Subject: Table-top SCARA robot for our assembly cells

Hello,

We build small assembly and packing cells and need a four-axis SCARA robot with its controller built into the base. Our stations have no room for a cabinet. We expect to take 3,000 a year.

It must reach 600 mm, lift through 200 mm and carry 6 kg. It presses parts home with 83 N. Outstretched, the tool should reach 3.5 m/s; the lift should reach 900 mm/s and the wrist 1,600°/s. The shoulder must swing 120° to each side, the elbow 135° and the wrist 300°. Our largest gripper with its part has an inertia of 0.07 kg m² about the tool axis. Repeatability should be ±0.05 mm.

It bolts to our plates, which have M8 threads on a 150 mm square. The base may take 270 x 200 mm of bench, sockets included but without plugs. Nothing may stand higher than 800 mm. Two people install it, so 25 kg is the limit.

Our grippers clamp on a 20 mm h7 round end, at least 25 mm long, and need a 12 mm passage through it. At the arm we need two 6 mm air lines, one 4 mm air line and a 15-pin connector.

Each station has single-phase mains, 100 to 240 V, with 1,200 W available. The cells are dry, up to 40 °C, and IP20 is enough. If power fails, the load must not sink. Our two-channel emergency stop must cut the drive power.

Please send us a proposal.

Regards,
Head of Cell Engineering

---

**What the arm has to move**

Reach is split into 325 mm for arm 1 and 275 mm for arm 2. The load with its shaft is about 6.6 kg, and arm 2 with its drives about 7 kg, centred some 450 mm from the shoulder when outstretched.

- Inertia at the shoulder: 6.6 x 0.6² + 7 x 0.45² = 3.8 kg m², without arm 1 and the motor's rotor.
- Tipping moment at the shoulder: about 75 N m with arm 1's own weight.
- Weight on the lift: 6.6 x 9.81 = 65 N. The pressing force is 83 N.

Gravity doesn't turn the shoulder or the elbow, so they need no holding brakes.

**Fitting a controller into 270 mm of bench**

| Question | Chosen | Alternative | Why it loses |
|---|---|---|---|
| Where do the electronics go? | Processor in the pedestal, power section in a housing above the shoulder | All behind the pedestal | The housing's 222 x 128 x 192 mm, moved into a section 135 x 262, adds about 154 mm to a 240 mm base |
| Where are the amplifiers? | One at each motor | All in the base | At least twelve lines to arm 2 instead of six |
| How do lines reach arm 2? | An arched conduit | Through the joints | The six lines fill a 22 mm circle; the reducers' cam hubs are 26 mm outside and hold the 14 mm motor shafts |
| How is the wrist geared 12:1? | Two belt stages | One stage | An 18-tooth pinion needs 216 teeth, 206 mm across; arm 2 is 138 mm wide |

The base is therefore a C. Arm 1 is 50 mm deep and swings in the gap, with 13.5 mm between its top and the housing. The conduit's ends stand on the shoulder and elbow axes. Their distance stays 325 mm at every angle, so the arch keeps its shape and only swivels. Its crown is at 696 mm, which sets the robot's height.

**Shoulder and elbow**

Strain wave reducers with built-in crossed roller bearings make each joint one bought unit with little backlash.

| Axis | Motor and ratio | Rated / peak | What it does |
|---|---|---|---|
| Shoulder | 300 W, 80:1 | 57 / 171 N m | 171 / 3.8 = 45 rad/s²; 275°/s in 0.11 s at best |
| Elbow | 200 W, 50:1 | 24 / 71 N m | about 0.7 kg m², so 100 rad/s² |
| Lift | 100 W, 1.5:1, lead 20 | 128 / 380 N | carries 65 N, presses 83 N |
| Wrist | 100 W, 12:1 | 3.5 / 10.3 N m | 10.3 / 0.07 = 147 rad/s² |

At 275°/s the shoulder motor turns at 275 x 80 / 6 = 3,670 rpm. Its rated point is 300 W / 0.95 N m, about 3,000 rpm, so the motor is ordered for up to 4,000 rpm on 48 V.

Ordinary reducers of these sizes, 25 and 20, allow only about 137 and 56 N m in repeated peaks, so a high-torque series must be ordered or the peaks capped.

**One shaft that lifts and turns**

A hollow ball screw spline, 20 mm outside and 14 inside, carries the tool. One nut drives the screw track and the other the straight grooves. A 1:1 belt on the lift would give 85 N rated, only 2 N above the pressing force; 32 to 48 teeth give 128 N.

Turning the spline nut alone would screw the shaft up or down, so the lift motor follows the wrist. At full speed on both axes it turns at (3,000 + 300) x 1.5 = 4,950 rpm. It is wound for 6,000.

The same coupling calls for two brakes. The lift brake holds 0.5 N m x 471 per metre = 236 N. The load also tries to turn the shaft through the locked nut, with 65 x 0.02 / 2π = 0.2 N m. A 1 N m brake on the wrist's intermediate shaft gives 3.6 N m there. A button on arm 2 releases both.

The second wrist belt pulls up to 330 N at its 20-tooth pinion, so it is 15 mm wide; the others are 9. The belt maker's limit for 15 mm has yet to be compared with this pull.

**Pieces and how they are made**

At 3,000 a year dies and moulds are justified, but stamping tools are not.

| Pieces | Material | Process | What it asks of the shape |
|---|---|---|---|
| Pedestal, arm 1, arm 2 frame | aluminium A380 | die cast, seats machined | draft, even walls, 0.6 mm stock on seats |
| Motor flanges, idler holder | aluminium 6061-T6 | turned, milled | pilots on one axis |
| Screw and spline pulleys | aluminium 6061-T6 | turned from toothed stock | teeth run the full length first |
| Idler shaft, stop collars | steel C45 | turned, milled | plain diameters |
| Housing, lid, rear plate, user panel, panel and light brackets | steel DC01 | laser cut, bent where needed | clinched nuts and studs |
| J4 motor plate | steel DC01, 3 mm | laser cut | flat |
| J3 motor plate, carriers of the processor, power and amplifier boards | aluminium 5052-H32 | laser cut, some bent | flat faces that pass heat |
| Arm and belt covers | PC-ABS | injection moulded | 2.5 and 2.2 mm walls, draft |

Both arms are open castings, so ribs must resist twist. Arm 1 has a cross of 2.5 mm ribs in each of two bays; arm 2's frame has deep ribs in triangles. With the elbow at 90°, arm 1 carries about 26 N m of twist. At an estimated 20,000 N m/rad that lowers the tool by 0.4 mm. This sag is steady for a given pose and load.

**Power, air and heat**

The motors total 700 W, and the 48 V supply gives 750 W steadily and 1,200 W in peaks. Mains stays in the base. Two stop relays in series cut the drive rail and the brakes' 24 V. Braking energy goes to a resistor on the pedestal wall.

There is no fan. Eighteen slots in the floor and rear let air in (26 cm²); slots in the lid's slope and the side vents let it out (47 cm²).

The conduit carries three air tubes, the tool lines, one bus and one drive lead.

**Building and servicing it**

1. The shoulder motor, flange and reducer go into the pedestal from above as one unit.
2. Arm 1 follows with the elbow reducer, then arm 2 with the shaft already fitted.
3. The elbow motor drops in on its own flange and comes out without parting the joint.
4. Wrist and lift motors slide on slots to tension their belts.
5. Processor, power section and housing follow, then the lid with the conduit. The rear plate goes on last, on leads with service loops.

**Check against the brief**

| Target | Verdict |
|---|---|
| 600 mm reach, 200 mm lift | Met; the lift has 220.5 mm between its stops. At the bottom the shaft's end is 20 mm below the foot, so the full lift needs a raised base or a lower work surface |
| 6 kg, 83 N | Met by the lift drive's 128 N rated; arms and bearings under load to be tested |
| 3.5 m/s at the tool | 4.8 rad/s x (0.6 + 0.275) = 4.2 m/s; to be tested with the shoulder motor |
| Lift 900 mm/s, wrist 1,600°/s | Designed for 1,000 and 1,800; to be tested. Missed with tools above 0.009 kg m², for which the wrist is held to less, see below |
| 120°, 135°, 300° | Met joint by joint (132°, 150°, 360°); missed in combination |
| 0.07 kg m² | Drive sufficient; the controller limits the wrist to 590°/s with this gripper, see below |
| ±0.05 mm | To be tested |
| 25 kg | Met, 22 kg |
| 270 x 200 mm, 800 mm high | Met, 240 x 173 and 696 |
| M8 on a 150 mm square | Met; four 9 mm holes, 150 mm apart both ways |
| 20 mm end, 12 mm passage | Met; 30 mm free below the collar, 14 mm bore. The end has a flat 1 mm deep, a 3 mm dimple and six grooves 0.6 mm deep, which the clamp must bridge |
| Air lines and connector | Met; two 6 mm and one 4 mm union and a 15-pin D-sub on arm 2 |
| 100 to 240 V, 1,200 W | Met. Full peaks of 1,200 W would miss it by the supply's losses, so the controller caps the motors' power to keep the supply's output within 1,000 W. The supply is ordered with at least 85% efficiency, so it draws 1,000 / 0.85 = 1,176 W at most. The cap costs some acceleration |
| Load held without power | To be tested; at rest the brakes' 236 N and 3.6 N m face 65 N and 0.2 N m. How far a moving lift sinks before it stops must be worked out, and may call for a stronger brake; a wrist coasting 60° adds up to 20 / 6 = 3.3 mm |
| Emergency stop | To be tested |
| 40 °C, IP20 | To be tested; the housing air is estimated to warm by 18 K, to 58 °C. At 750 W the supply alone loses 750 / 0.85 - 750 = 132 W; the rise at that load is still to be calculated, and supply and boards chosen for it |

Weaknesses:

- With the shoulder far round, folding the elbow towards the base would drive arm 2 into the housing. The controller bars that zone. Does any of your cells need it?
- On its brake alone, the largest gripper would coast 31.4² / (2 x 3.6 / 0.07) = 9.6 rad, or 550°, from full speed. The controller therefore sets the wrist's top speed by the inertia entered for each tool, so that it coasts no more than 60° once the brake has closed. This gripper gets 590°/s: 10.3² / (2 x 3.6 / 0.07) = 1.03 rad, or 59°. Tools up to 0.009 kg m² keep 1,600°/s. Would 590°/s do with this gripper?
- The shoulder stop misses its purpose: it has no buffer and meets ½ x 3.8 x 4.8² = 44 J at full speed, besides the energy of arm 1 and the rotor. Before release it needs a buffer, and buffer, bolt and boss must be sized for all of that and the motor's push. The model has none of this yet. The gap under arm 1 is only 10.5 mm high, so the stop may have to move, and this may take some of the 12° of swing beyond the brief. The elbow's stop bolts, which meet ½ x 0.7 x 4.8² = 8 J, and the lift's collars lack buffers too, and need the same sizing.
- Below 1,200 / 10 = 120 V, even a mains input of 1,200 W exceeds the 10 A inlet. Set to such mains, the controller caps the supply's output at 820 W, which draws 820 / 0.85 / 100 = 9.6 A at 100 V. This costs further acceleration there. The sum assumes full voltage and a power factor of 1; the cap must be lowered for mains 10% low and the supply's real factor.

design.py (build123d, millimetres) builds the pieces and their assembly, and ends with product, the parts list, where each made piece names the folder of its shop programs. Its other words: bodies: what moves as one, the first standing still; joins: how the copies of a body hold; joints: a tree, each at 0 in the pose drawn; stops: copies that meet at the end of a range; loops: pins that close a linkage; couples: gears, screws, belts and cables; cables: drawn only; order: each copy with the way it comes from, and how far; show: about six seconds of the product at work; stands: false if it is held, hung or bolted down; mounted: what a wall, door or bench holds; yearly: how many are made in a year; spec: the ratings, loads, sizes and flows of such a product; drives: what moves each axis; tools: tool points with their payload; unit: two parts of one bought reducer or screw; tolerances: datums, sizes and fits that matter, by piece. Part 1 of 4:

FILE: design.py
"""Four-axis SCARA robot with its controller in the base: 600 mm reach, 200 mm stroke, 6 kg."""

from functools import cache
from math import acos, atan2, ceil, cos, degrees, hypot, pi, radians, sin, sqrt, tan

from build123d import *


def slope(angle):
    return tan(radians(angle))


def polar(radius, angle, centre=(0, 0)):
    return (centre[0] + radius * cos(radians(angle)), centre[1] + radius * sin(radians(angle)))


def bolt_circle(diameter, count, first=0, centre=(0, 0)):
    return [polar(diameter / 2, first + k * 360 / count, centre) for k in range(count)]


def both_sides(*places):
    return [(x, side * y) for x, y in places for side in (-1, 1)]


def belt_span(teeth, small, large):
    """Centre distance of two pulleys under a belt with so many teeth."""
    free = BELT_PITCH * (teeth - (small + large) / 2)
    return (free + sqrt(free**2 - 2 * (BELT_PITCH * (large - small) / pi) ** 2)) / 4


def pulley_radius(teeth):
    return teeth * BELT_PITCH / (2 * pi) - BELT_CORD


# ---- Axes
ARM1_LENGTH, ARM2_LENGTH, STROKE = 325, 275, 200
J1_RANGE, J2_RANGE, J4_RANGE = 132, 150, 360
ARM1_Z, ARM2_Z, TOOL_Z, TOP_Z = 208.5, 272, 180, 464

# ---- Screws, fits and seals
PITCH = {3: 0.5, 4: 0.7, 5: 0.8, 6: 1.0, 8: 1.25}
TAP_DRILL = {3: 2.5, 4: 3.3, 5: 4.2, 6: 5.0, 8: 6.8}
CLEARANCE = {3: 3.4, 4: 4.5, 5: 5.5, 6: 6.6, 8: 9.0}
CAP_HEAD = {3: 5.5, 4: 7, 5: 8.5, 6: 10, 8: 13}
DRILL_POINT = 140
CLINCH_HOLE, STANDOFF_HOLE = 5.4, 4.2  # for M4 clinch nuts; for M3 standoffs
PILOT_PLAY, BEARING_PRESS, LEAD_IN, STOCK = 0.04, 0.01, 0.5, 0.6
CORD, GROOVE_WIDTH, GROOVE_DEPTH = 1.5, 2.2, 1.15
DOWEL, DOWEL_HOLE, DOWEL_LENGTH, DOWEL_PLAY, PIN_SHANK = 4, 3.97, 10, 0.1, 5.5  # dowel and pins are ground to m6, and pressed into reamed holes
PIN_HEAD, PIN_POSITION = 3.98, 0.06  # a diamond pin's lands, 4 f7; the zone within which a reducer's seat and its pin's hole lie

# ---- Pedestal: drawn out of its die along x, so every face along x tapers toward the front
PED_REAR, PED_FRONT, PED_TOE = -157, 65, 30
PED_HALF, PED_WALL = 67.5, 6
PED_CORNER, PED_TOE_CORNER, PED_KINK_Z = 12, 24, 150
PED_DRAFT, PED_CORE_DRAFT, PED_BLEND = 0.6, 0.7, 2.5
PED_FLOOR_Z, PED_CEILING_Z = 1.2, 193
DECK_Z, REAR_DECK_Z = 198, 206
FOOT_HALF, FOOT_TOP, FOOT_FRONT, FOOT_RAIL, FOOT_CORNER, FOOT_BLEND = 86.5, 9, 31, 68.5, 6, 1.5
FOOT_BOLTS, FOOT_BOLT_LENGTH = both_sides((20, 75), (-130, 75)), 18  # M8 on the 150 square
FOOT_DOWELS, FOOT_DOWEL = both_sides((-55, 77)), 6  # 6 H7, from below
NECK_FRONT, NECK_NOSE, NECK_FLANK, NECK_SHELF_Z = -96, 17.5, -140, 265
CHEEK_FRONT, CHEEK_HALF, CHEEK_INSIDE, CHEEK_TOP = -107, 69, 64.3, 289
HARNESS_NOTCH, SHUT_OFF = (-110, 20), 3.5  # its front end and half width; the lean of its edges, where the core shuts on the cavity
NECK_SCREWS = both_sides((-147, 49.5), (-105, 49.5))
REAR_SCREWS = [(side * 64.3, z) for z in (30, 100, 170, 240) for side in (-1, 1)]  # y, z
LID_FOOT_SCREWS = [(side * 36, 268.5) for side in (-1, 1)]  # y, z
SIDE_SCREWS = [(-75, 21), (-75, 86), (-75, 151), (-137, 181), (-145, 21)]  # x, z
SIDE_COUNTERSINK, REAR_THREAD = 6.8, 8
J1_STOP_RADIUS, J1_STOP_ANGLE, J1_STOP_FACE = 80, 134, 45
J1_OPENING, J1_DECK_CLEAR = 100, 70
J1_FLANGE_SCREWS, J1_FLANGE_DOWEL = bolt_circle(120, 8, 22.5), (-60, 0)

# ---- Upper housing
HOUSING_HALF, HOUSING_FRONT, HOUSING_CORNER, HOUSING_SHEET = 64, 64, 12, 1.2
LID_SHEET, LID_KNEE, LID_SLOPE, LID_RADII, LID_FOOT_Z = 1.5, -74, 30, (8, 20), 263
LID_Z = TOP_Z - LID_SHEET
VENT, VENT_PITCH, VENT_FRONT, VENT_ROWS = (5, 6.5), 10, 40, ((446, 12), (436, 13))
# Air comes in through the floor and the foot of the rear wall, rises between supply and power board, and leaves by the lid's slope and the side vents
AIR_SLOT, AIR_SLOT_PITCH, FLOOR_SLOTS, LID_SLOTS = (5, 30), 10, 7, 11
FLOOR_INLET, REAR_INLET_Z, SLOPE_OUTLETS = (-56, -11), 300, (26, 62)  # the middle of each row; on the slope, from the knee
LIGHT_PITCH, LIGHT_HOLE = 12.7, 3.6
LIGHTS = [(-5.6 + k * LIGHT_PITCH, z) for z, count in ((447, 2), (434.5, 4)) for k in range(count)]  # y, z
TOP_TAB, REAR_TAB, TAB_WIDTH, TAB_RELIEF = (-49, 34), (379, 396), 17, (1.5, 6)
LID_SCREWS, LIGHT_SCREWS = both_sides((-39, 55), (23, 55)), both_sides((43, 36))
REAR_TAB_SCREWS = both_sides((sum(REAR_TAB) / 2, 55))  # z, y
HOUSING_SCREW, FRONT_NOTCH = (-136, 297), (20, 3)
LAMP_AT, LAMP_HOLE = (-35, 31), 22.4
FLOOR_SHEET, FLOOR_FLANGE = 2, (-155, 48, 305)  # from, to, top
FLOOR_PLAY = 0.4  # between each flange and the cover, for the powder coats and the bends' tolerance
FLOOR_HALF = HOUSING_HALF - HOUSING_SHEET - FLOOR_PLAY
SUPPLY, SUPPLY_STUDS = (-85, 47, 12, 57, 110), [(x, y) for x in (-91, 53) for y in (22, 46)]  # x, x, y, y, height
FILTER, FILTER_STUDS = (-10, 48, -19, 9, 40), [(-17, -5), (55, -5)]
POWER_PLATE, POWER_PLATE_STUDS = (-98, 48, -56, 423), [(-70, -42), (20, -42)]  # x, x, y, top
POWER_BOARD_AT = (-25, 358)  # x, z
RESISTOR_AT = (-28, 46)  # x, z: on heat paste inside the pedestal's far wall, so that the casting takes the braking heat
RESISTOR_BODY, RESISTOR_FOOT, RESISTOR_SCREWS = (27, 65, 24), (47.5, 3.5), both_sides((-18.5, 17.5), (18.5, 17.5))
LIGHT_BRACKET, LIGHT_BOARD_AT = (52, 35, 45, 420), (13.5, 438)  # face, tail, half width, foot; y, z
MAIN_PLATE, MAIN_PLATE_SHEET, MAIN_BOARD_AT = (-152, -62, 14, 187), 3, (-107, 101)

# ---- Earth points, masked from the paint
INLET_EARTH, REAR_EARTH, LID_EARTH = (-16, 22), (50, 55), (-10, 345)  # y, z
FLOOR_EARTHS, PEDESTAL_EARTH = [(-126, -37), (-143, 35)], (-126, 37)
COVER_EARTH, LUG_SHEET, LUG_BARREL = (-126, 335), 1, (9.5, 0, 3.5)  # x, z, in the far wall; where the wire leaves a lug

# ---- Rear plate and panel sockets: opening, screw span, height outside, depth inside
REAR_PLATE_Z = (3, 262.5)
MAINS_INLET = ((28, 32), 40, 3, 28)  # IEC 60320 C14
DB25, DA15 = ((42.5, 11.4), 47, 6.2, 12), ((28.8, 11.4), 33.3, 6.2, 12)  # IEC 60807-3 D-sub shells B and A, mounted from the rear
D_ANGLE, D_CORNER, D_CLEAR, D_FLANGE = 10, 2.5, (4.1, 3.5), 12.5  # the opening is so much larger than the shell, and takes the plug's
JACK_THREAD, JACK_PITCH, JACK_HEX, JACK_HEIGHT, JACK_SHANK = 2.85, 0.635, 4.75, 4.8, 6.4  # 4-40 UNC screw locks
IO_HEADER, RJ45, USB_B = ((44, 14), 54, 8, 14), ((17, 15), 27, 2, 20), ((13, 12), 27, 2, 18)
INLET_AT, STOP_AT, PENDANT_AT, LAN_AT, USB_AT = (22, 32), (14, 66), (14, 86), (-2, 152), (36, 152)  # y, z
IO_AT, REAR_AIR_AT = [(14, 108), (14, 130)], [(-1, 184), (18, 184), (39, 184)]

# ---- Circuit boards: size, screw holes and plugs, about the board's middle
BOARD, CARRIER_SHEET = 1.6, 2
AMP_BOARD = dict(size=(68, 50), holes=both_sides((-30, 21), (30, 21)), lift=6,
                 plugs=dict(motor=(-28.7, 4), supply=(-19, 20.5), onward=(-19, -20.5), encoder=(30, 0), bus_in=(21, 21), bus_out=(21, -21), brake=(12, -21), button=(11.3, 21)))
MAIN_BOARD = dict(size=(80, 150), holes=[(x, y) for x in (-36, 36) for y in (-71, 0, 71)], lift=10,
                  plugs=dict(power=(21, 69), lights=(2, 68), hand=(-19, 68), lan=(24, 51), usb=(-8, 51), outputs=(14, 29), inputs=(16, 7), pendant=(14, -15), stop=(16, -35), bus=(-28, 20)))
POWER_BOARD = dict(size=(140, 124), holes=[(x, y) for x in (-66, 0, 66) for y in (-58, 0, 58)], lift=8,
                   plugs=dict(supply=(52, 53), lamp=(37, 53), bus_in=(25, 54), bus_out=(12, 54), hand_in=(-14, 53), hand_out=(-34, 53), arm=(-52, 52), shoulder=(57, -10), resistor=(58, -22), main=(56, -49)))
LIGHT_BOARD = dict(size=(60, 32), holes=[(-26, 11), (26, 11), (26, -12)], lift=4, plugs=dict(main=(-6, -12)))

# ---- Arm 1
ARM1_HEIGHT, ARM1_RADII, ARM1_WAIST, ARM1_DRAFT, ARM1_EDGE = 50, (60.6, 52), 130, 1.5, 2
ARM1_WALL, ARM1_RIB, ARM1_DECK = 4, 2.5, 4.5
ARM1_SEAT_WALL, ARM1_DISH, SEAT_DEPTH, J2_SCREW_FACE = 5.5, 55.4, 5, (51, 91)
J2_STOP_BOLTS = [polar(60, 180 + side * 13, (ARM1_LENGTH, 0)) for side in (-1, 1)]
J1_STOP_HOLES = [polar(J1_STOP_RADIUS, angle) for angle in (-20, 0, 20)]  # a second bolt in a side hole shortens J1's travel that way
STOP_BOSS, J1_STOP_THREAD, J2_STOP_THREAD = 14, 18, 14
STOP_CORE, J1_STOP_CORE_DEPTH = 4.8, 42  # the core pins' tips; at their roots they are still 0.5 under the tap drill
ARM1_BAYS = [J1_STOP_RADIUS + k * (J2_STOP_BOLTS[0][0] - J1_STOP_RADIUS) / 2 for k in range(3)]  # a rib through the stop bosses at each end, and a cross in each bay
ARM1_RIB_LINES = [[(J1_STOP_HOLES[0][0], -60), *J1_STOP_HOLES, (J1_STOP_HOLES[0][0], 60)], [(ARM1_BAYS[2], -60), (ARM1_BAYS[2], 60)],
                  *[[(a + 7, side * 54), (b - 7, -side * 54)] for a, b in zip(ARM1_BAYS, ARM1_BAYS[1:]) for side in (-1, 1)]]

# ---- Strain wave reducers: sizes 25 and 20 with crossed roller bearing, both rings tapped. J1's motor covers four of its sixteen holes
# Each turns its circular spline and the cup's open end to its motor, so that the oval cam enters where the cup can give. The cam is drawn round
J1_GEAR = dict(outer=110, spline=85, wave=61.4, length=34, step=9, ratio=80, screw=4, hub=(-2, 21), set_z=12,
               spline_screws=[polar(38.5, 90 * k + a) for k in range(4) for a in (-22.5, 0, 22.5)], outer_screws=bolt_circle(102, 12),
               spline_seal=65, outer_seal=88, spline_dowel=None, outer_dowel=polar(51, 15))
J2_GEAR = dict(outer=90, spline=70, wave=49, length=28.5, step=8.5, ratio=50, screw=3, hub=(-7, 15), set_z=-1.5,
               spline_screws=bolt_circle(62, 16), outer_screws=bolt_circle(84, 12),
               spline_seal=52, outer_seal=72, spline_dowel=polar(31, 11.25), outer_dowel=polar(41.5, 15))
J1_GEAR_Z, J2_GEAR_Z = 213, 268  # the faces of the circular splines
WAVE_HUB, WAVE_FLOOR, WAVE_SCREW = 26, 6, 5  # the hub's floor is screwed onto the motor shaft's end, which sets the depth of the mesh
ARM1_J1_SEAT = J1_GEAR_Z + J1_GEAR["length"] - ARM1_Z
ARM1_J2_SEAT = J2_GEAR_Z - J2_GEAR["length"] - ARM1_Z

# ---- Servo motors with the usual 60 and 40 mm flanges: pilots 50 and 30, bolt circles 70 and 46
MOTOR_60 = dict(side=60, corner=80, flange=7, pilot=(50, 3), circle=70, screw=4, shaft=(14, 30), neck=(17, 5), flat=1, end_thread=12, rotor=30, encoder=(54, 24), amp=(33, 31, 4))
MOTOR_40 = dict(side=40, corner=54, flange=5, pilot=(30, 2.5), circle=46, screw=3, shaft=(8, 25), neck=(10, 5), flat=0.5, end_thread=0, rotor=19, encoder=(38, 20), amp=(24, 26, 3.3))
J1_MOTOR_LENGTH, J2_MOTOR_LENGTH, SMALL_MOTOR_LENGTH = 100, 80, 62
AMP_REACH = 42  # from the back of the motor's flange to the middle of its amplifier. amp: that plate's distance from the axis, its half width, and its feet's land round their screws
J1_FLANGE_DIAMETER, J1_FLANGE_BOSS, J2_FLANGE_DIAMETER, J2_FLANGE_HEIGHT = 136, 90, 92, 12
J2_FLANGE_PILOT, J2_FLANGE_SPIGOT, J2_FLANGE_BORE = 51, 4, 40  # the cam, 50 at its widest, passes the frame's bore for this spigot
J2_FLANGE_SCREWS, J2_FLANGE_THREAD, J2_FLANGE_SEAL = both_sides((-18, 37), (18, 37)), 8, 72
J1_FLANGE_RIM, J1_FLANGE_FLOOR, J1_FLANGE_COUNTERBORE = REAR_DECK_Z - DECK_Z, J1_GEAR_Z - DECK_Z, (9.5, 5.2)
J1_FLANGE_FLATS = {0: PED_FRONT, 90: 65.8, -90: 65.8}  # heading and distance: flush with the pedestal's front and sides
MOTOR_SEAL, MOTOR_THREAD = 53, 7

# ---- Belt drives, 3GT: 3 mm pitch, round teeth. The belts are 9 wide, and J4's second one 15
BELT_PITCH, BELT_CORD, BELT_BACK, BELT_WIDTH, WIDE_BELT = 3, 0.38, 1.3, 9, 15
TOOTH_RADIUS, TOOTH_HEIGHT, TIP_ROUND = 0.85, 1.14, 0.25
J3_TEETH, J4_FIRST_TEETH, J4_SECOND_TEETH = (32, 48), (18, 60), (20, 72)
J3_BELT, J4_FIRST_BELT, J4_SECOND_BELT = 130, 85, 94
PULLEY_FACE, WIDE_FACE, GUIDE_SHEET, GUIDE_RISE = BELT_WIDTH + 1, WIDE_BELT + 1, 1, 2.3
J3_MOTOR_PULLEY, J4_MOTOR_PULLEY = dict(teeth=J3_TEETH[0], hub=0, set_z=1.5), dict(teeth=J4_FIRST_TEETH[0], hub=5, set_z=8.5)  # each bears on its shaft's neck
MOTOR_OFFSET, PULLEY_SCREW, PULLEY_HUB = 25, 3, 20
QUILL = (ARM2_LENGTH, 0)
IDLER = (ARM2_LENGTH - belt_span(J4_SECOND_BELT, *J4_SECOND_TEETH), 0)
J4_MOTOR = (IDLER[0] - sqrt(belt_span(J4_FIRST_BELT, *J4_FIRST_TEETH) ** 2 - MOTOR_OFFSET**2), -MOTOR_OFFSET)
J3_MOTOR = (ARM2_LENGTH - sqrt(belt_span(J3_BELT, *J3_TEETH) ** 2 - MOTOR_OFFSET**2), MOTOR_OFFSET)
J3_HEADING = degrees(atan2(-MOTOR_OFFSET, ARM2_LENGTH - J3_MOTOR[0]))
J3_BELT_Z, J4_FIRST_BELT_Z, J4_SECOND_BELT_Z = 84.5, 6, -8  # middles, above arm 2's underside
J3_PLATE_SHEET, J4_PLATE_SHEET, SLOT_TRAVEL = 4, 3, 4
J4_PLATE_SLOTS, J3_PLATE_SLOTS = both_sides((28, 13), (-51, 13)), both_sides((30, 7.5), (-30, 13))
J3_POST, J3_POST_HEX, J3_POST_Z = 40, 10, 51.5  # plate, posts and bosses are aluminium, and lead the J3 motor's heat into the frame
J3_BRAKE, J4_BRAKE = dict(diameter=39, ears=both_sides((0, 23)), spacer=15), dict(diameter=44, ears=both_sides((0, 26)), spacer=20)
BRAKE_LENGTH, BRAKE_HUB = 30, 7
IDLER_SHAFT, IDLER_HEAD, IDLER_THREAD, IDLER_BEARING, IDLER_BEARING_Z = 10, (14, 1.5), 8, (10, 26, 8), (12, 37)
IDLER_KEY, IDLER_KEY_Z, KEYWAY_DEPTHS = (3, 25), -3.5, (1.8, 1.4)  # DIN 6885 A; in the shaft and in the hubs
IDLER_HOLDER, IDLER_FLANGE, IDLER_FLATS, IDLER_SCREWS = 34, (62, 7), 38, both_sides((-14, 22), (14, 22))
IDLER_SHIM = 1  # one keeps the large pulley off the lower bearing, and one the J4 brake off the upper
IDLER_FOOT, IDLER_TOP = J4_SECOND_BELT_Z - WIDE_FACE / 2 - GUIDE_SHEET, IDLER_BEARING_Z[1] + IDLER_BEARING[2] + IDLER_SHIM

# ---- Ball screw spline: shaft 20 h7 with a 14 bore, lead 20; nuts 48 with flanges 64
SHAFT_DIAMETER, SHAFT_BORE, SHAFT_LENGTH, SHAFT_LEAD = 20, 14, 407, 20
SHAFT_GROOVE, SHAFT_PLAIN, SHAFT_DIMPLE, DIMPLE = (3.2, 0.9), 42, 14, 3  # the ball track runs out at the top, where the screw nut goes on. It has straight flanks
SHAFT_FLAT = (1, 20)  # depth and length: it sets the tool's angle
NUT_BODY, NUT_FLANGE, NUT_CORE, NUT_SCREWS, NUT_THREAD = 48, (64, 6), 39.5, bolt_circle(56, 6, 30), 10
SCREW_NUT_LENGTH, SPLINE_NUT_LENGTH, SCREW_NUT_NOSE, SPLINE_NUT_NOSE = 45, 59, 10, 33
SCREW_PULLEY_SCREWS, SPLINE_PULLEY_SCREWS, NUT_SPIGOT = bolt_circle(31, 6), bolt_circle(30, 6), 24
SCREW_PULLEY_HEIGHT, SCREW_PULLEY_HUB, SPLINE_PULLEY_WEB, SPLINE_PULLEY_HUB, NUT_PULLEY_GRIP, PULLEY_COUNTERBORE = 18, 41, 11.5, 44, 5.5, 7.5
COLLAR_HEIGHT, COLLAR_SLIT = 10, 1.5
RING_WIRE, RING_GROOVE, RING_GROOVE_RADIUS, RING_RECESS = 2, 18, 1.1, (22.2, 3.5)  # a DIN 7993 A20 ring, shut in the upper collar's top, takes a falling load
LOWER_COLLAR = dict(diameter=40, screw=4, at=15, seat=8, z=30, recess=None)
UPPER_COLLAR = dict(diameter=37.5, screw=4, at=14, seat=5, z=SHAFT_LENGTH - COLLAR_HEIGHT, recess=RING_RECESS)
RING_Z = SHAFT_LENGTH - RING_RECESS[1] + RING_WIRE / 2

# ---- Arm 2 in plan: two round ends joined by flat arcs. Heights count from the frame's underside
ARM2_RADII, ARM2_SIDE_RADIUS = (64, 56.4), 1200
FRAME_INSET, FRAME_FLOOR, FRAME_RIM, FRAME_WALL, FRAME_DRAFT = 3.5, 4.5, 50, 2.5, 1
FRAME_RIB, FRAME_RIB_Z, FRAME_CROSS, FRAME_NODE, FRAME_SPINE = 2.5, 45, 83, 156, 4.5  # deep ribs in triangles keep the open tray from twisting
FRAME_RIB_LINES = [[(FRAME_CROSS, -70), (FRAME_CROSS, 70)], [(ARM2_LENGTH, -60), (ARM2_LENGTH, 60)], *[[(-4, side * 58), (32, side * 39), (FRAME_CROSS, side * 64)] for side in (-1, 1)],
                   [(FRAME_NODE, FRAME_SPINE), (132, 63), (FRAME_CROSS, FRAME_SPINE), (FRAME_NODE, FRAME_SPINE), (214, 59), (262, 0), (214, -59)]]
FRAME_J2_SEAT = J2_GEAR_Z - ARM2_Z
FRAME_J2_TOP, FRAME_J2_RIM = 5, (100, 10.5)  # the flange's face, and the wall round it
FRAME_J2_TROUGH, FRAME_J2_TROUGH_Z = (55, 69), 1.5  # for the heads of the reducer's screws
FRAME_PAD_Z, FRAME_BOSS = 19, 9.5
WELL_Z, WELL_CEILING, WELL_INSET, TOWER_Z, TOWER_DIAMETER = 11, 12, 3, 63, 56  # the spline nut's face, and the belt well's ceiling round it
J4_PULLEY_HOLE, IDLER_HOLE = 25.5, 37
HUB_DIAMETER, HUB_DEPTH, LUG = 90, 11, (42, 62, 18)  # the hub under the frame, and its stop lug: from, to, width
HUB_HOLLOW, HUB_HOLLOWS = 4, [(-54, 108), (74, 32), (126, 108), (254, 32)]  # width; first angle and span, between the J2 flange's screws
LUG_HOLLOW = (12, 9, 3)
BRACKET_X, BRACKET_SHEET, BRACKET_HALF, BRACKET_SCREWS = 59, 2.5, 39, both_sides((72, 8), (72, 24))
BRACKET_FLANGE, BRACKET_FLANGE_Z = 15, (27, 180)  # depth; from, to: the flanges make an angle of each post beside the window
BRACKET_NUTS, BRACKET_WINDOW, BRACKET_WINDOW_Z = both_sides((42, 19)), (52, 134, 6), 100  # the J2 amplifier's plugs stand in the window

COVER_WALL, SKIRT_Z, SKIRT_DRAFT, LEDGE_Z, LEDGE_INSET, COVER_DRAFT = 2.5, 1.5, 2.4, 54, 7, 3
COVER_TOP, COVER_BLEND, COVER_ROOT = TOP_Z - ARM2_Z, 4, COVER_WALL / 2
ROOF = dict(level=COVER_TOP, knee=147, fall=27, radius=70)
CREASE = dict(level=172, knee=151, fall=29, radius=70)
ROOF_INSET, ROOF_END_INSET, ROOF_REAR_INSET, CREASE_REAR_Z = 29.5, 26, 17, 186
TURRET = ((26.6, 96), (25.3, 137), (24.3, 137), (24, 151))  # radius, height
TURRET_MOUTH, SNOUT_MOUTH = 42, 46.5  # both covers pass over the collars; the upper collar's screw clears the turret by 1.5, and no finger gets past the shaft; the spline pulley's hub fills the snout
FLUTE_BACK, FLUTE_CORNER, FRONT_FLUTE, REAR_FLUTE = 42.5, 6, (229, 249), (-70, -11)
COVER_SCREWS = both_sides((240, 48.5), (-21, 48.5))
PANEL, PANEL_SHEET, PANEL_CORNER = (-33, 130, 32), 1.5, 14  # from, to, half width
PANEL_Z = COVER_TOP - COVER_WALL - PANEL_SHEET
PANEL_SCREWS = [*both_sides((-19, 25)), (123, 0)]
PANEL_WINDOW = [(-25.5, 25.5, 24), (48, 25.5, 6), (62, 29.5, 6), (114, 29.5, 4)]  # the cover lifts off over every fitting
AIR_6 = dict(thread=14, height=13.5, hex=17, tube=6, inner=13)
AIR_4 = dict(thread=12, height=11.5, hex=14, tube=4, inner=12)
ARM_AIR_WHITE, ARM_AIR_BLUE, ARM_AIR_SMALL = (75, -18), (99, 5), (101, -20)
BUTTON_AT, HAND_SOCKET_AT = (72, 1), (88, 22)

BELT_COVER_WALL, BELT_COVER_DRAFT, BELT_COVER_HALF, BELT_COVER_REAR, BELT_COVER_CORNER = 2.2, 3, 41, 118, 30
BELT_COVER_TRAY, BELT_COVER_SNOUT = 10.5, ((31.8, 24), (29.2, 39))  # radius, depth
BELT_COVER_SUMP = ((39.6, 19.5, 7), (38.5, 17, 17), (33, 14, 22.5))  # radius at the quill, at the idler, depth
SUMP_ROOT_END = 255  # the round at the sump's root ends where the sump nears the tray's edge
BELT_COVER_GATE, GATE_RELIEF = (IDLER[0], BELT_COVER_HALF - 1), (14, 7, 1)  # on the far rim; the frame is relieved over its vestige
BELT_COVER_SCREWS, BELT_COVER_LOBE, BELT_COVER_THREAD = both_sides((153, 43), (ARM2_LENGTH, 43)), 12, 8

# ---- Conduit
CONDUIT, CONDUIT_ROOT, CONDUIT_BORE, CONDUIT_RIBS, CONDUIT_ARCH_Z = 32, 28.6, 26, 92, 517.5
FITTING_THREAD, FITTING_NECK, FITTING_FLANGE, FITTING_NUT, FITTING_RIBS = 32, 42, 48, (14, 40), 16
CONDUIT_LEG = CONDUIT_ARCH_Z - TOP_Z - FITTING_NUT[1]
CONDUIT_PITCH = (pi * ARM1_LENGTH / 2 + 2 * CONDUIT_LEG + COVER_WALL) / CONDUIT_RIBS
FITTING_GRIP, FITTING_BARB = 2, 0.6  # ribs inside the fitting, and how far its barb reaches between them
LANES, LANE_RADIUS, RELIEF_HEIGHT = (4, 6, 6, 5, 4, 6), 8, 16  # what runs through it: three air tubes, tool lines, bus, drive rail

# ---- Cable ties in arm 2: the centre and radius of what each goes round, and of the leads that it holds
TIE_WIDTH, TIE_SHEET = 2.5, 1
BRACKET_TIE, BRACKET_TIE_Z = ((66, -32), 5.5), 116  # this one goes round a post of the bracket
POST_TIE, POST_TIE_Z = (J3_PLATE_SLOTS[2], J3_POST_HEX / sqrt(3), (-37.1, -13), 1.3), -22  # on the J3 plate's rear post
MOTOR_TIE, MOTOR_TIE_Z = (J4_MOTOR, MOTOR_40["encoder"][0] / 2, polar(20.3, -45, J4_MOTOR), 1.3), 93


# ======== Features that many pieces share

UP = (Align.CENTER, Align.CENTER, Align.MIN)
DOWN = (Align.CENTER, Align.CENTER, Align.MAX)
CUT = Mode.SUBTRACT


def level(z):
    return Plane.XY.offset(z)


def at(places, z):
    return Locations(*[(x, y, z) for x, y in places])


def turned(*profile):
    """A solid of revolution about z through (radius, height) corners."""
    with BuildPart() as body:
        with BuildSketch(Plane.XZ):
            Polygon(*profile, align=None)
        revolve(axis=Axis.Z)
    return body.part


def ring(bore, diameter, z0, z1):
    return turned((bore / 2, z0), (diameter / 2, z0), (diameter / 2, z1), (bore / 2, z1))


def taper(diameter, z0, z1, draft):
    """A boss or core pin: so wide at z1, its free end, and wider toward z0."""
    return turned((0, z0), (diameter / 2 + abs(z1 - z0) * slope(draft), z0), (diameter / 2, z1), (0, z1))


def seat(diameter, depth):
    """A bore down from z = 0, with its lead-in."""
    r = diameter / 2
    return turned((0, 0), (r + LEAD_IN, 0), (r, -LEAD_IN), (r, -depth), (0, -depth))


def tap_depth(size, thread):
    return thread + 3 * PITCH[size]


def tapped(size, thread):
    """A blind tapped hole down from z = 0."""
    r, deep = TAP_DRILL[size] / 2, tap_depth(size, thread)
    return turned((0, 0), (size / 2, 0), (size / 2, -thread), (r, -thread), (r, -deep), (0, -deep - r / slope(DRILL_POINT / 2)))


def groove(seal):
    """The face groove for an O-ring of that bore, down from z = 0."""
    return ring(seal + CORD - GROOVE_WIDTH, seal + CORD + GROOVE_WIDTH, -GROOVE_DEPTH, 0)


def from_below(places, z):
    return Locations(*[Location((x, y, z), (180, 0, 0)) for x, y in places])


def rounded(corners):
    """A face through (x, y) or (x, y, radius) corners."""
    with BuildSketch() as sketch:
        Polygon(*[c[:2] for c in corners], align=None)
        for corner in corners:
            if len(corner) > 2:
                fillet(sketch.vertices().sort_by_distance((*corner[:2], 0))[0], corner[2])
    face = sketch.sketch.face()
    return face if face.normal_at().Z > 0 else -face


def mirrored(half):
    """The corners of a shape that is symmetric about y = 0, from those at +y."""
    return [(x, -y, *r) for x, y, *r in half] + half[::-1]


def across(corners, half=100):
    """A side view (x, z) drawn right across in y."""
    return Solid.extrude((Plane.XZ.offset(-half) * rounded(corners)), (0, -2 * half, 0))


def upright(face, z0, z1):
    return Solid.extrude(face.moved(Pos(0, 0, z0)), (0, 0, z1 - z0))


def lofted(*sections):
    """A ruled solid through (face, height) sections."""
    return Solid.make_loft([face.outer_wire().moved(Pos(0, 0, z)) for face, z in sections], ruled=True)


def ribs(lines, width):
    """The plan of ribs along lines of corners."""
    with BuildSketch() as plan:
        for line in lines:
            for a, b in zip(line, line[1:]):
                SlotArc(Edge.make_line(a, b), width)
    return plan.sketch


def cored(plan, corner, height, draft, edge=1.5):
    """A pocket with rounded corners, from its mouth at z = 0 up or down to its floor."""
    pocket = Solid.extrude_taper(Face(plan.outer_wire().offset_2d(-corner).offset_2d(corner)), (0, 0, height), draft)
    return pocket.fillet(edge, pocket.edges().group_by(Axis.Z)[-(height > 0)])


def two_circles(a, ra, b, rb):
    """The face that a band round two circles encloses."""
    heading, lean = degrees(atan2(b[1] - a[1], b[0] - a[0])), degrees(acos((ra - rb) / hypot(b[0] - a[0], b[1] - a[1])))
    with BuildSketch() as sketch:
        with BuildLine():
            first = ThreePointArc(*[polar(ra, heading + turn, a) for turn in (lean, 180, -lean)])
            second = ThreePointArc(*[polar(rb, heading + turn, b) for turn in (-lean, 0, lean)])
            Line(first @ 1, second @ 0)
            Line(second @ 1, first @ 0)
        make_face()
    return sketch.sketch.face()


def bent(path, sheet, plane, width):
    """A strip bent along (u, v) or (u, v, inner radius) corners, which lie on its middle, and centred on the plane."""
    left, right = [], []
    for k, (u, v, *radius) in enumerate(path):
        here = Vector(u, v)
        ways = [(Vector(*b[:2]) - Vector(*a[:2])).normalized() for a, b in ((path[k - 1], path[k]), (path[k], path[(k + 1) % len(path)]))]
        before, after = ways[1] if k == 0 else ways[0], ways[0] if k == len(path) - 1 else ways[1]
        mitre = Vector(0, 0, 1).cross(before + after) * (sheet / 2 / (1 + before.dot(after)))
        turns_left = before.cross(after).Z > 0
        left.append((*tuple(here + mitre)[:2], *[r + sheet * (not turns_left) for r in radius]))
        right.append((*tuple(here - mitre)[:2], *[r + sheet * turns_left for r in radius]))
    return Solid.extrude(plane.offset(-width / 2) * rounded(left + right[::-1]), plane.z_dir * width)


# ======== Base


def drawn(x, draft=PED_DRAFT):
    """How far a face of the pedestal has tapered at x."""
    return (x - PED_REAR) * slope(draft)


def pedestal_plan(front, corner, wall=0):
    draft, rear = (PED_CORE_DRAFT, PED_REAR - 1) if wall else (PED_DRAFT, PED_REAR)
    return rounded(mirrored([(rear, PED_HALF - wall - drawn(rear, draft)), (front - wall, PED_HALF - wall - drawn(front - wall, draft), corner - wall)]))


def tapering(z0, z1, front, draft=PED_DRAFT, half=100):
    """The layer between two heights, as measured at the rear, closing in toward its front."""
    rear = PED_REAR - 1
    return across([(rear, z0 + drawn(rear, draft)), (front, z0 + drawn(front, draft)), (front, z1 - drawn(front, draft)), (rear, z1 - drawn(rear, draft))], half)


def stop_face(radius, clear=0):
    """The point of the J1 stop face that lies so far out along it, or so far clear of it."""
    touch = polar(CAP_HEAD[8] / 2 - clear, 270 - J1_STOP_FACE, polar(J1_STOP_RADIUS, J1_STOP_ANGLE))
    return polar(radius - J1_STOP_RADIUS, 180 - J1_STOP_FACE, touch)


def front_deck(stock=0):
    """The lower part of the deck, where the J1 flange lies and the stop bolt swings."""
    (x0, y0), (x1, y1) = stop_face(50), stop_face(125)
    with BuildSketch() as deck:
        add(rounded(mirrored([(x0 + stock, y0 + stock), (x1 + stock, y1 + stock), (PED_FRONT + 15, y1 + stock)])))
        Circle(J1_DECK_CLEAR - stock)
    return deck.sketch.face()


def neck_plan(wall=0):
    draft, rear = (PED_CORE_DRAFT, PED_REAR - 1) if wall else (PED_DRAFT, PED_REAR)
    flank = NECK_FLANK - 0.45 * wall
    return rounded(mirrored([(rear, PED_HALF - wall - drawn(rear, draft)), (flank, PED_HALF - wall - drawn(flank, draft), 10 - wall),
                             (NECK_FRONT - wall, NECK_NOSE - 0.4 * wall, 9 - wall)]))


def blend(wall, z, way=1, radius=PED_BLEND):
    """A wall's foot with the round in which it meets a tapering face that is so high at the rear. way: -1 under a shelf."""
    face = Location((PED_REAR, 0, z), (0, way * PED_DRAFT, 0)) * Rot(90 - 90 * way, 0, 0)
    plate = Solid.make_box(400, 300, 1).moved(face * Pos(-50, -150, -1))
    body = (plate + (wall & Solid.make_box(400, 300, 5).moved(face * Pos(-50, -150, -0.5)))).solid()
    return body.fillet(radius, next(f for f in body.faces() if f.inner_wires()).inner_wires()[0].edges())


@cache
def pedestal_outside():
    with BuildPart() as outside:
        head = pedestal_plan(PED_FRONT, PED_CORNER)
        trunk = lofted((pedestal_plan(PED_TOE, PED_TOE_CORNER), FOOT_TOP - 3), (head, PED_KINK_Z))
        add(trunk)
        add(upright(head, PED_KINK_Z, REAR_DECK_Z + 2))
        add(tapering(0, DECK_Z + STOCK + drawn(PED_FRONT), PED_FRONT + 1), mode=Mode.INTERSECT)
        fillet([e for e in outside.faces().sort_by(Axis.Z)[-1].edges() if e.center().X > PED_REAR + 1], PED_BLEND)
        rear_deck = upright(head, DECK_Z - 5, REAR_DECK_Z + 2) & tapering(0, REAR_DECK_Z + drawn(NECK_FRONT), PED_FRONT)
        add(rear_deck - upright(front_deck(STOCK), 0, TOP_Z))
        neck = upright(neck_plan(), DECK_Z, NECK_SHELF_Z + 4)
        add(neck)
        shelf = rounded(mirrored([(PED_REAR, CHEEK_INSIDE + 2), (NECK_FRONT, CHEEK_INSIDE + 2 - drawn(NECK_FRONT), 4)]))
        add(upright(shelf, 0, TOP_Z) & tapering(NECK_SHELF_Z - drawn(NECK_FRONT), ARM2_Z + STOCK + drawn(NECK_FRONT), 0))
        add(blend(neck, REAR_DECK_Z + drawn(NECK_FRONT)) & upright(pedestal_plan(NECK_FRONT + 15, 4), 0, TOP_Z))
        add(blend(neck, NECK_SHELF_Z - drawn(NECK_FRONT), -1) & upright(shelf, 0, TOP_Z))
        for side in (-1, 1):
            inner, outer = CHEEK_INSIDE - STOCK - drawn(CHEEK_FRONT), CHEEK_HALF
            plan = rounded([(PED_REAR, side * inner), (CHEEK_FRONT, side * (inner + drawn(CHEEK_FRONT))),
                            (CHEEK_FRONT, side * (outer - drawn(CHEEK_FRONT))), (PED_REAR, side * outer)])
            cheek = (upright(plan, 0, TOP_Z) & across([(PED_REAR, NECK_SHELF_Z + 0.3), (CHEEK_FRONT, NECK_SHELF_Z + 0.3 + drawn(CHEEK_FRONT), 3),
                                                      (CHEEK_FRONT, CHEEK_TOP - drawn(CHEEK_FRONT), 3), (PED_REAR, CHEEK_TOP)])).solid()
            add(cheek.fillet(1.2, [e for e in cheek.faces().sort_by(Axis.Y)[-(side > 0)].edges() if e.center().X > PED_REAR + 1]))
        foot = rounded(mirrored([(PED_REAR, FOOT_HALF), (FOOT_FRONT, FOOT_HALF - drawn(FOOT_FRONT), FOOT_CORNER)]))
        relief = rounded(mirrored([(PED_REAR, FOOT_RAIL - drawn(FOOT_FRONT)), (FOOT_FRONT, FOOT_RAIL)]))
        plate = upright(foot, -5, 20) & tapering(-STOCK - drawn(FOOT_FRONT), FOOT_TOP, PED_FRONT)
        add(plate - (upright(relief, -5, 20) - tapering(PED_FLOOR_Z, 50, PED_FRONT)))
        add(blend(trunk, FOOT_TOP, radius=FOOT_BLEND) & upright(rounded(mirrored([(PED_REAR, PED_HALF + 3), (FOOT_FRONT, PED_HALF + 3)])), 0, 20))
    return outside.part


@cache
def pedestal_room():
    """What the core forms: the room for motor and processor, and the harness's way up through the neck."""
    with BuildPart() as room:
        head = pedestal_plan(PED_FRONT, PED_CORNER, PED_WALL)
        add(lofted((pedestal_plan(PED_TOE, PED_TOE_CORNER, PED_WALL), FOOT_TOP - 3), (head, PED_KINK_Z)))
        add(upright(head, PED_KINK_Z, REAR_DECK_Z))
        add(tapering(PED_FLOOR_Z + 5, PED_CEILING_Z, PED_FRONT, PED_CORE_DRAFT), mode=Mode.INTERSECT)
        rims = [e for f in room.faces().sort_by(Axis.Z)[:: len(room.faces()) - 1] for e in f.edges() if e.center().X > PED_REAR]
        fillet(rims, 2)
        under_deck = pedestal_plan(-30, PED_CORNER, PED_WALL) - front_deck(1 - PED_WALL)
        add(upright(under_deck, PED_KINK_Z, TOP_Z) & tapering(0, REAR_DECK_Z - PED_WALL + 1, 0, PED_CORE_DRAFT))
        add(upright(neck_plan(PED_WALL), PED_KINK_Z, TOP_Z) & tapering(0, NECK_SHELF_Z, 0, PED_CORE_DRAFT))
        end, half = HARNESS_NOTCH
        lean = (end - PED_REAR + 1) * slope(SHUT_OFF)
        notch = rounded(mirrored([(PED_REAR - 1, half + lean), (end, half, 10)]))
        add(upright(notch, PED_KINK_Z, TOP_Z) & tapering(0, ARM2_Z + 2 + lean, 0, SHUT_OFF))
    return room.part


def pedestal_slide():
    return taper(J1_OPENING - 2 * STOCK - 1, DECK_Z + 6, PED_CEILING_Z - 6, 2)


@cache
def pedestal_casting():
    with BuildPart() as casting:
        add(pedestal_outside())
        add(pedestal_room(), mode=CUT)
        add(pedestal_slide(), mode=CUT)
    return casting.part


def side_wall(x, z, depth=0):
    """A place on the pedestal's near wall, square to its inside; z points outward, and depth is counted from the outside."""
    inside = -(PED_HALF - PED_WALL - drawn(x, PED_CORE_DRAFT))
    return Pos(x, inside, z) * Rot(0, 0, PED_CORE_DRAFT) * Rot(90, 0, 0) * Pos(0, 0, PED_WALL - depth)


def far_wall(x, z):
    """A place inside the pedestal's far wall; z points into the room, and y forward."""
    return Pos(x, PED_HALF - PED_WALL - drawn(x, PED_CORE_DRAFT), z) * Rot(0, 0, -PED_CORE_DRAFT) * Rot(90, 0, 0) * Rot(0, 0, -90)


def rear_face(y, z, depth=0):
    """A place on the base's rear face; z points outward."""
    return Location(Plane((PED_REAR + depth, y, z), x_dir=(0, -1, 0), z_dir=(-1, 0, 0)))


def make_pedestal():
    with BuildPart() as pedestal:
        add(pedestal_casting())
        Box(400, 200, 10, align=DOWN, mode=CUT)
        with BuildSketch():
            with Locations(*both_sides((PED_REAR, FOOT_HALF))):
                Rectangle(2 * FOOT_CORNER, 2 * FOOT_CORNER)
            with Locations(*both_sides((PED_REAR + FOOT_CORNER, FOOT_HALF - FOOT_CORNER))):
                Circle(FOOT_CORNER, mode=CUT)
        extrude(amount=FOOT_TOP + 1, mode=CUT)
        with at(FOOT_BOLTS, 0):
            Cylinder(CLEARANCE[8] / 2, FOOT_TOP, align=UP, mode=CUT)
        with at(FOOT_DOWELS, 0):
            Cylinder(FOOT_DOWEL / 2, FOOT_TOP, align=UP, mode=CUT)
        add(upright(front_deck(), DECK_Z, REAR_DECK_Z + 5), mode=CUT)
        with Locations((0, 0, DECK_Z)):
            add(seat(J1_OPENING, 10), mode=CUT)
        with at(J1_FLANGE_SCREWS, DECK_Z):
            Cylinder(5 / 2, 9, align=DOWN, mode=CUT)
        with at([J1_FLANGE_DOWEL], DECK_Z):
            Cylinder(DOWEL_HOLE / 2, 9, align=DOWN, mode=CUT)
        with Locations((PED_REAR, 0, ARM2_Z)):
            Box(140, 2 * CHEEK_INSIDE, 30, align=UP, mode=CUT)
        with at(NECK_SCREWS, ARM2_Z):
            Cylinder(5 / 2, 9, align=DOWN, mode=CUT)
        with at([PEDESTAL_EARTH], ARM2_Z):
            Cylinder(4 / 2, 9, align=DOWN, mode=CUT)
        with Locations(*[rear_face(y, z) for y, z in REAR_SCREWS + LID_FOOT_SCREWS]):
            add(tapped(3, REAR_THREAD), mode=CUT)
        with Locations(*[side_wall(x, z) for x, z in SIDE_SCREWS]):
            add(turned((0, 1), (SIDE_COUNTERSINK / 2 + 1, 1), (CLEARANCE[3] / 2, (CLEARANCE[3] - SIDE_COUNTERSINK) / 2), (CLEARANCE[3] / 2, -7), (0, -7)), mode=CUT)
        with Locations(far_wall(*RESISTOR_AT)), Locations(*RESISTOR_SCREWS):
            Cylinder(3 / 2, PED_WALL + 1, align=DOWN, mode=CUT)
    return pedestal.part


def lid_line(depth):
    """The lid's side view so far under its outer face: front, knee, shoulder, foot."""
    rear = PED_REAR - LID_SHEET
    shoulder = TOP_Z - (LID_KNEE - rear) * slope(LID_SLOPE)
    return [(HOUSING_FRONT, TOP_Z - depth), (LID_KNEE + depth * slope(LID_SLOPE / 2), TOP_Z - depth, LID_RADII[0]),
            (rear + depth, shoulder - depth * slope(45 - LID_SLOPE / 2), LID_RADII[1]), (rear + depth, LID_FOOT_Z)]


def cover_earth():
    """The earth stud's place on the cover's outside; z points inward, x down."""
    return Location(Plane((COVER_EARTH[0], HOUSING_HALF, COVER_EARTH[1]), x_dir=(0, 0, -1), z_dir=(0, -1, 0)))

def make_housing_cover():
    t, relief_width, relief_depth = HOUSING_SHEET, *TAB_RELIEF
    side, front = HOUSING_HALF - t / 2, HOUSING_FRONT - t / 2
    with BuildPart() as cover:
        add(bent(mirrored([(PED_REAR, side), (front, side, HOUSING_CORNER - t)]), t, level(TOP_Z / 2), TOP_Z))
        add(across([*lid_line(LID_SHEET)[:3], (PED_REAR, ARM2_Z), (HOUSING_FRONT, ARM2_Z)]), mode=Mode.INTERSECT)
        with BuildSketch(Plane.XZ):
            for z, count in VENT_ROWS:
                with Locations(*[(VENT_FRONT - k * VENT_PITCH, z) for k in range(count)]):
                    RectangleRounded(*VENT, 1.2)
            with Locations(HOUSING_SCREW):
                Circle(CLEARANCE[4] / 2)
            with Locations((sum(TOP_TAB) / 2, LID_Z)):
                Rectangle(TOP_TAB[1] - TOP_TAB[0] + 2 * relief_width, 2 * relief_depth)
            with Locations((PED_REAR, sum(REAR_TAB) / 2)):
                Rectangle(2 * relief_depth, REAR_TAB[1] - REAR_TAB[0] + 2 * relief_width)
        extrude(amount=HOUSING_HALF, both=True, mode=CUT)
        for hand in (-1, 1):
            y, tip = hand * side, hand * (HOUSING_HALF - TAB_WIDTH)
            add(bent([(y, LID_Z - relief_depth), (y, LID_Z - t / 2, t), (tip, LID_Z - t / 2)], t, Plane.YZ.offset(sum(TOP_TAB) / 2), TOP_TAB[1] - TOP_TAB[0]))
            add(bent([(PED_REAR + relief_depth, y), (PED_REAR + t / 2, y, t), (PED_REAR + t / 2, tip)], t, level(sum(REAR_TAB) / 2), REAR_TAB[1] - REAR_TAB[0]))
        with at(LID_SCREWS, LID_Z):
            Cylinder(CLINCH_HOLE / 2, t, align=DOWN, mode=CUT)
        with Locations(*[rear_face(y, z) for z, y in REAR_TAB_SCREWS]):
            Cylinder(CLINCH_HOLE / 2, t, align=DOWN, mode=CUT)
        with BuildSketch(Plane.YZ.offset(HOUSING_FRONT)):
            with Locations(*LIGHTS):
                Circle(LIGHT_HOLE / 2)
            with Locations((0, ARM2_Z)):
                Rectangle(FRONT_NOTCH[0], 2 * FRONT_NOTCH[1])
        extrude(amount=-t, mode=CUT)
        with Locations(cover_earth()):
            Cylinder(4 / 2, t, align=UP, mode=CUT)
    return cover.part


def air_slots(count):
    """A row of slots along x."""
    width, length = AIR_SLOT
    with BuildSketch() as row:
        with GridLocations(AIR_SLOT_PITCH, 0, count, 1):
            SlotOverall(length, width, rotation=90)
    return row.sketch


def make_housing_lid():
    knee = Pos(LID_KNEE, 0, TOP_Z) * Rot(0, -LID_SLOPE, 0) * Rot(0, 0, 90)
    with BuildPart() as lid:
        add(bent(lid_line(LID_SHEET / 2), LID_SHEET, Plane.XZ, 2 * HOUSING_HALF))
        fillet(lid.edges().filter_by(Axis.Z).group_by(Axis.X)[-1], HOUSING_CORNER)
        with BuildSketch(level(TOP_Z)):
            Circle(FITTING_THREAD / 2 + 0.25)
            with Locations(LAMP_AT):
                Circle(LAMP_HOLE / 2)
            with Locations(*LID_SCREWS, *LIGHT_SCREWS):
                Circle(CLEARANCE[4] / 2)
        extrude(amount=-LID_SHEET, mode=CUT)
        for row in (rear_face(0, REAR_INLET_Z, -LID_SHEET), *[knee * Pos(0, down) for down in SLOPE_OUTLETS]):
            with BuildSketch(Plane(row)):
                add(air_slots(LID_SLOTS))
            extrude(amount=-LID_SHEET, mode=CUT)
        with Locations(*[rear_face(y, z) for z, y in REAR_TAB_SCREWS]):
            Cylinder(CLEARANCE[4] / 2, LID_SHEET, align=UP, mode=CUT)
        with Locations(*[rear_face(y, z) for y, z in LID_FOOT_SCREWS]):
            Cylinder(CLEARANCE[3] / 2, LID_SHEET, align=UP, mode=CUT)
        with Locations(rear_face(*LID_EARTH)):
            Cylinder(4 / 2, LID_SHEET, align=UP, mode=CUT)
    return lid.part


def j1_flange_profile():
    rim, top, floor = J1_FLANGE_RIM, J1_FLANGE_FLOOR + 2, J1_FLANGE_FLOOR
    bore, pilot, outer, boss, spline = MOTOR_60["pilot"][0] / 2, (J1_OPENING - PILOT_PLAY) / 2, J1_FLANGE_DIAMETER / 2, J1_FLANGE_BOSS / 2, J1_GEAR["spline"] / 2
    c = LEAD_IN
    return [(bore, c), (bore + c, 0), (pilot - 5, 0), (pilot - 5, -4), (pilot - c, -4), (pilot, c - 4), (pilot, 0), (outer - c, 0), (outer, c), (outer, rim - c), (outer - c, rim),
            (boss, rim), (boss, top - c), (boss - c, top), (spline + c, top), (spline, top - c), (spline, floor), (bore, floor)]


def make_j1_flange():
    rim, floor, (head, sunk) = J1_FLANGE_RIM, J1_FLANGE_FLOOR, J1_FLANGE_COUNTERBORE
    with BuildPart() as flange:
        add(turned(*j1_flange_profile()))
        for heading, distance in J1_FLANGE_FLATS.items():
            with PolarLocations(distance, 1, heading):
                Box(10, J1_FLANGE_DIAMETER / 2, rim, align=(Align.MIN, Align.CENTER, Align.MIN), mode=CUT)
        with from_below([(0, 0)], 0):
            add(groove(MOTOR_SEAL), mode=CUT)
        with at(J1_FLANGE_SCREWS, rim):
            CounterBoreHole(CLEARANCE[5] / 2, head / 2, sunk, depth=rim)
        with at(J1_GEAR["spline_screws"], floor):
            Cylinder(CLEARANCE[4] / 2, floor, align=DOWN, mode=CUT)
        with at([J1_FLANGE_DOWEL], rim):
            Cylinder((DOWEL + DOWEL_PLAY) / 2, rim, align=DOWN, mode=CUT)
        with from_below(motor_screws(MOTOR_60), 0):
            add(tapped(4, MOTOR_THREAD), mode=CUT)
    return flange.part


def motor_screws(size):
    return bolt_circle(size["circle"], 4, 45)


def make_housing_floor():
    t, (x0, x1, top), inside = FLOOR_SHEET, FLOOR_FLANGE, FLOOR_HALF
    middle, flat, front = ARM2_Z + t / 2, inside - 2 * t, HOUSING_FRONT - HOUSING_SHEET - 0.3
    end, half = HARNESS_NOTCH
    with BuildPart() as floor:
        add(bent([(t / 2 - inside, top), (t / 2 - inside, middle, t), (inside - t / 2, middle, t), (inside - t / 2, top)], t, Plane.YZ.offset((x0 + x1) / 2), x1 - x0))
        tongue = FRONT_NOTCH[0] / 2 - 0.3
        add(upright(rounded(mirrored([(x1, flat - 1), (front, flat - 1, 7), (front, tongue), (HOUSING_FRONT, tongue)])), ARM2_Z, ARM2_Z + t))
        with BuildSketch(level(ARM2_Z)):
            add(rounded(mirrored([(x0 - 1, half + 3), (end + 2, half + 3, 10)])))
            with Locations(*NECK_SCREWS):
                Circle(CLEARANCE[5] / 2)
            with Locations(*SUPPLY_STUDS, *FILTER_STUDS, *POWER_PLATE_STUDS, *FLOOR_EARTHS):
                Circle(4 / 2)
            with Locations((PEDESTAL_EARTH[0] + 4, PEDESTAL_EARTH[1])):
                SlotCenterToCenter(10, 11)
            with Locations(FLOOR_INLET):
                add(air_slots(FLOOR_SLOTS))
        extrude(amount=t, mode=CUT)
        with BuildSketch(Plane.XZ):
            with Locations(HOUSING_SCREW):
                Circle(CLINCH_HOLE / 2)
        extrude(amount=HOUSING_HALF, both=True, mode=CUT)
    return floor.part


def on_power_plate(x, z):
    """A place on the back of the power plate; z points through it, into the housing."""
    return Location(Plane((x, POWER_PLATE[2], z), x_dir=(-1, 0, 0), z_dir=(0, 1, 0)))


def make_power_plate():
    (x0, x1, y, top), t = POWER_PLATE, CARRIER_SHEET
    foot = ARM2_Z + FLOOR_SHEET + t / 2
    with BuildPart() as plate:
        add(bent([(y + t / 2, top), (y + t / 2, foot, t), (y + 22, foot)], t, Plane.YZ.offset((x0 + x1) / 2), x1 - x0))
        with at(POWER_PLATE_STUDS, foot):
            Cylinder(CLEARANCE[4] / 2, t, mode=CUT)
        with Locations(on_power_plate(*POWER_BOARD_AT)), Locations(*POWER_BOARD["holes"]):
            Cylinder(STANDOFF_HOLE / 2, t, align=UP, mode=CUT)
    return plate.part


def on_light_bracket():
    y, z = LIGHT_BOARD_AT
    return Location(Plane((LIGHT_BRACKET[0] - LID_SHEET, y, z), x_dir=(0, 1, 0), z_dir=(1, 0, 0)))


def make_light_bracket():
    (face, tail, half, foot), t = LIGHT_BRACKET, LID_SHEET
    with BuildPart() as bracket:
        add(bent([(tail, LID_Z - t / 2), (face - t / 2, LID_Z - t / 2, t), (face - t / 2, foot)], t, Plane.XZ, 2 * half))
        with at(LIGHT_SCREWS, LID_Z):
            Cylinder(CLINCH_HOLE / 2, t, align=DOWN, mode=CUT)
        with Locations(on_light_bracket()), Locations(*LIGHT_BOARD["holes"]):
            Cylinder(STANDOFF_HOLE / 2, t, align=UP, mode=CUT)
    return bracket.part


def make_main_plate():
    """Carries the processor board and passes its heat to the pedestal's wall. x runs forward, y up; z = 0 faces the board."""
    x0, x1, z0, z1 = MAIN_PLATE
    with BuildPart() as plate:
        with BuildSketch():
            with Locations(((x0 + x1) / 2, (z0 + z1) / 2)):
                RectangleRounded(x1 - x0, z1 - z0, 4)
            with Locations(*SIDE_SCREWS):
                Circle(3 / 2, mode=CUT)
            with Locations(MAIN_BOARD_AT), Locations(*MAIN_BOARD["holes"]):
                Circle(STANDOFF_HOLE / 2, mode=CUT)
        extrude(amount=MAIN_PLATE_SHEET)
    return plate.part


def d_shape(width, height):
    half = width / 2 + D_CORNER * (1 / slope(45 - D_ANGLE / 2) - 1)
    narrow = half - height * slope(D_ANGLE)
    return rounded([(x, y, D_CORNER) for x, y in ((half, height / 2), (-half, height / 2), (-narrow, -height / 2), (narrow, -height / 2))])


def socket_opening(kind):
    opening, span, *_ = kind
    with BuildSketch() as cutout:
        if kind in (DB25, DA15):
            add(d_shape(*opening))
            SlotCenterToCenter(span, CLEARANCE[3] - 0.2)
        else:
            RectangleRounded(*opening, 2)
            with GridLocations(span, 0, 2, 1):
                Circle(CLEARANCE[3] / 2 - 0.1)
    return cutout.sketch


def rear_sockets():
    return [(DB25, STOP_AT), (DA15, PENDANT_AT), (MAINS_INLET, INLET_AT), (RJ45, LAN_AT), (USB_B, USB_AT), *[(IO_HEADER, place) for place in IO_AT]]


def make_rear_plate():
    """Seen from behind: x is the robot's -y, and y its height."""
    z0, z1 = REAR_PLATE_Z
    seen = lambda *places: Locations(*[(-y, z) for y, z in places])
    with BuildPart() as plate:
        with BuildSketch():
            with Locations((0, (z0 + z1) / 2)):
                RectangleRounded(2 * PED_HALF, z1 - z0, 2)
            with seen(*REAR_SCREWS):
                Circle(CLEARANCE[3] / 2, mode=CUT)
            for kind, place in rear_sockets():
                with seen(place):
                    add(socket_opening(kind), mode=CUT)
            for kind, place in zip((AIR_4, AIR_6, AIR_6), REAR_AIR_AT):
                with seen(place):
                    Circle(kind["thread"] / 2 + 0.2, mode=CUT)
            with seen(INLET_EARTH, REAR_EARTH):
                Circle(4 / 2, mode=CUT)
        extrude(amount=LID_SHEET)
    return plate.part


def board(size, holes, **_):
    with BuildPart() as bare:
        with BuildSketch():
            Rectangle(*size)
            with Locations(*holes):
                Circle(3.2 / 2, mode=CUT)
        extrude(amount=BOARD)
    return bare.part


def make_amplifier_board():
    return board(**AMP_BOARD)


def make_main_board():
    return board(**MAIN_BOARD)


def make_power_board():
    return board(**POWER_BOARD)


def make_light_board():
    return board(**LIGHT_BOARD)


def amplifier_plate(circle, screw, amp, **_):
    """Its two feet reach into the motor's corners, and lie under two of the flange screws. z = 0 faces the motor."""
    t, (stand, half, land), hole = CARRIER_SHEET, amp, circle / 2 / sqrt(2)
    end, foot, toe = AMP_BOARD["size"][0] / 2 + 1, t / 2 - AMP_REACH, hole - land - stand
    with BuildPart() as plate:
        add(bent([(end, t / 2), (foot, t / 2, t), (foot, toe)], t, Plane.XZ, 2 * half))
        with BuildSketch():
            with Locations((-AMP_REACH, 0)):
                RectangleRounded(5 * t, 2 * (hole - land), t / 2)
        extrude(amount=stand, both=True, mode=CUT)
        fillet(plate.edges().filter_by(Axis.X).group_by(Axis.Z)[0] + plate.edges().filter_by(Axis.Z).group_by(Axis.X)[-1], 3)
        with at(AMP_BOARD["holes"], 0):
            Cylinder(STANDOFF_HOLE / 2, t, align=UP, mode=CUT)
        with Locations(*[Location((foot, side * hole, hole - stand), (0, 90, 0)) for side in (-1, 1)]):
            Cylinder(CLEARANCE[screw] / 2, t, mode=CUT)
    return plate.part


# ======== Arm 1


def arm1_plan(inset=0):
    shoulder, elbow = ARM1_RADII
    lean = degrees(atan2(elbow, ARM1_WAIST) + acos(shoulder / hypot(ARM1_WAIST, elbow)))
    r0, r1 = shoulder - inset, elbow - inset
    waist = ARM1_WAIST - inset * slope((90 - lean) / 2)
    with BuildSketch() as plan:
        with BuildLine():
            ThreePointArc(*[polar(r0, a) for a in (lean, 180, -lean)])
            FilletPolyline(polar(r0, -lean), (waist, -r1), (ARM1_LENGTH, -r1), radius=600 + inset)
            ThreePointArc(*[polar(r1, a, (ARM1_LENGTH, 0)) for a in (-90, 0, 90)])
            FilletPolyline((ARM1_LENGTH, r1), (waist, r1), polar(r0, lean), radius=600 + inset)
        make_face()
    return plan.sketch.face()


def turned_over(places, centre=(0, 0)):
    """Where the holes of the J2 reducer lie, which hangs upside down."""
    return [(centre[0] + x, centre[1] - y) for x, y in places]


def at_elbow(places):
    return turned_over(places, (ARM1_LENGTH, 0))


def shoulder_corners(inset):
    """The two corners between the J1 seat and the first rib, which are cored from both sides."""
    with BuildSketch() as corners:
        with Locations(*both_sides((12, 44))):
            Rectangle(ARM1_RADII[0] - inset - 12, 60, align=(Align.MIN, Align.CENTER))
        add(arm1_plan(inset), mode=Mode.INTERSECT)
    return corners.faces()
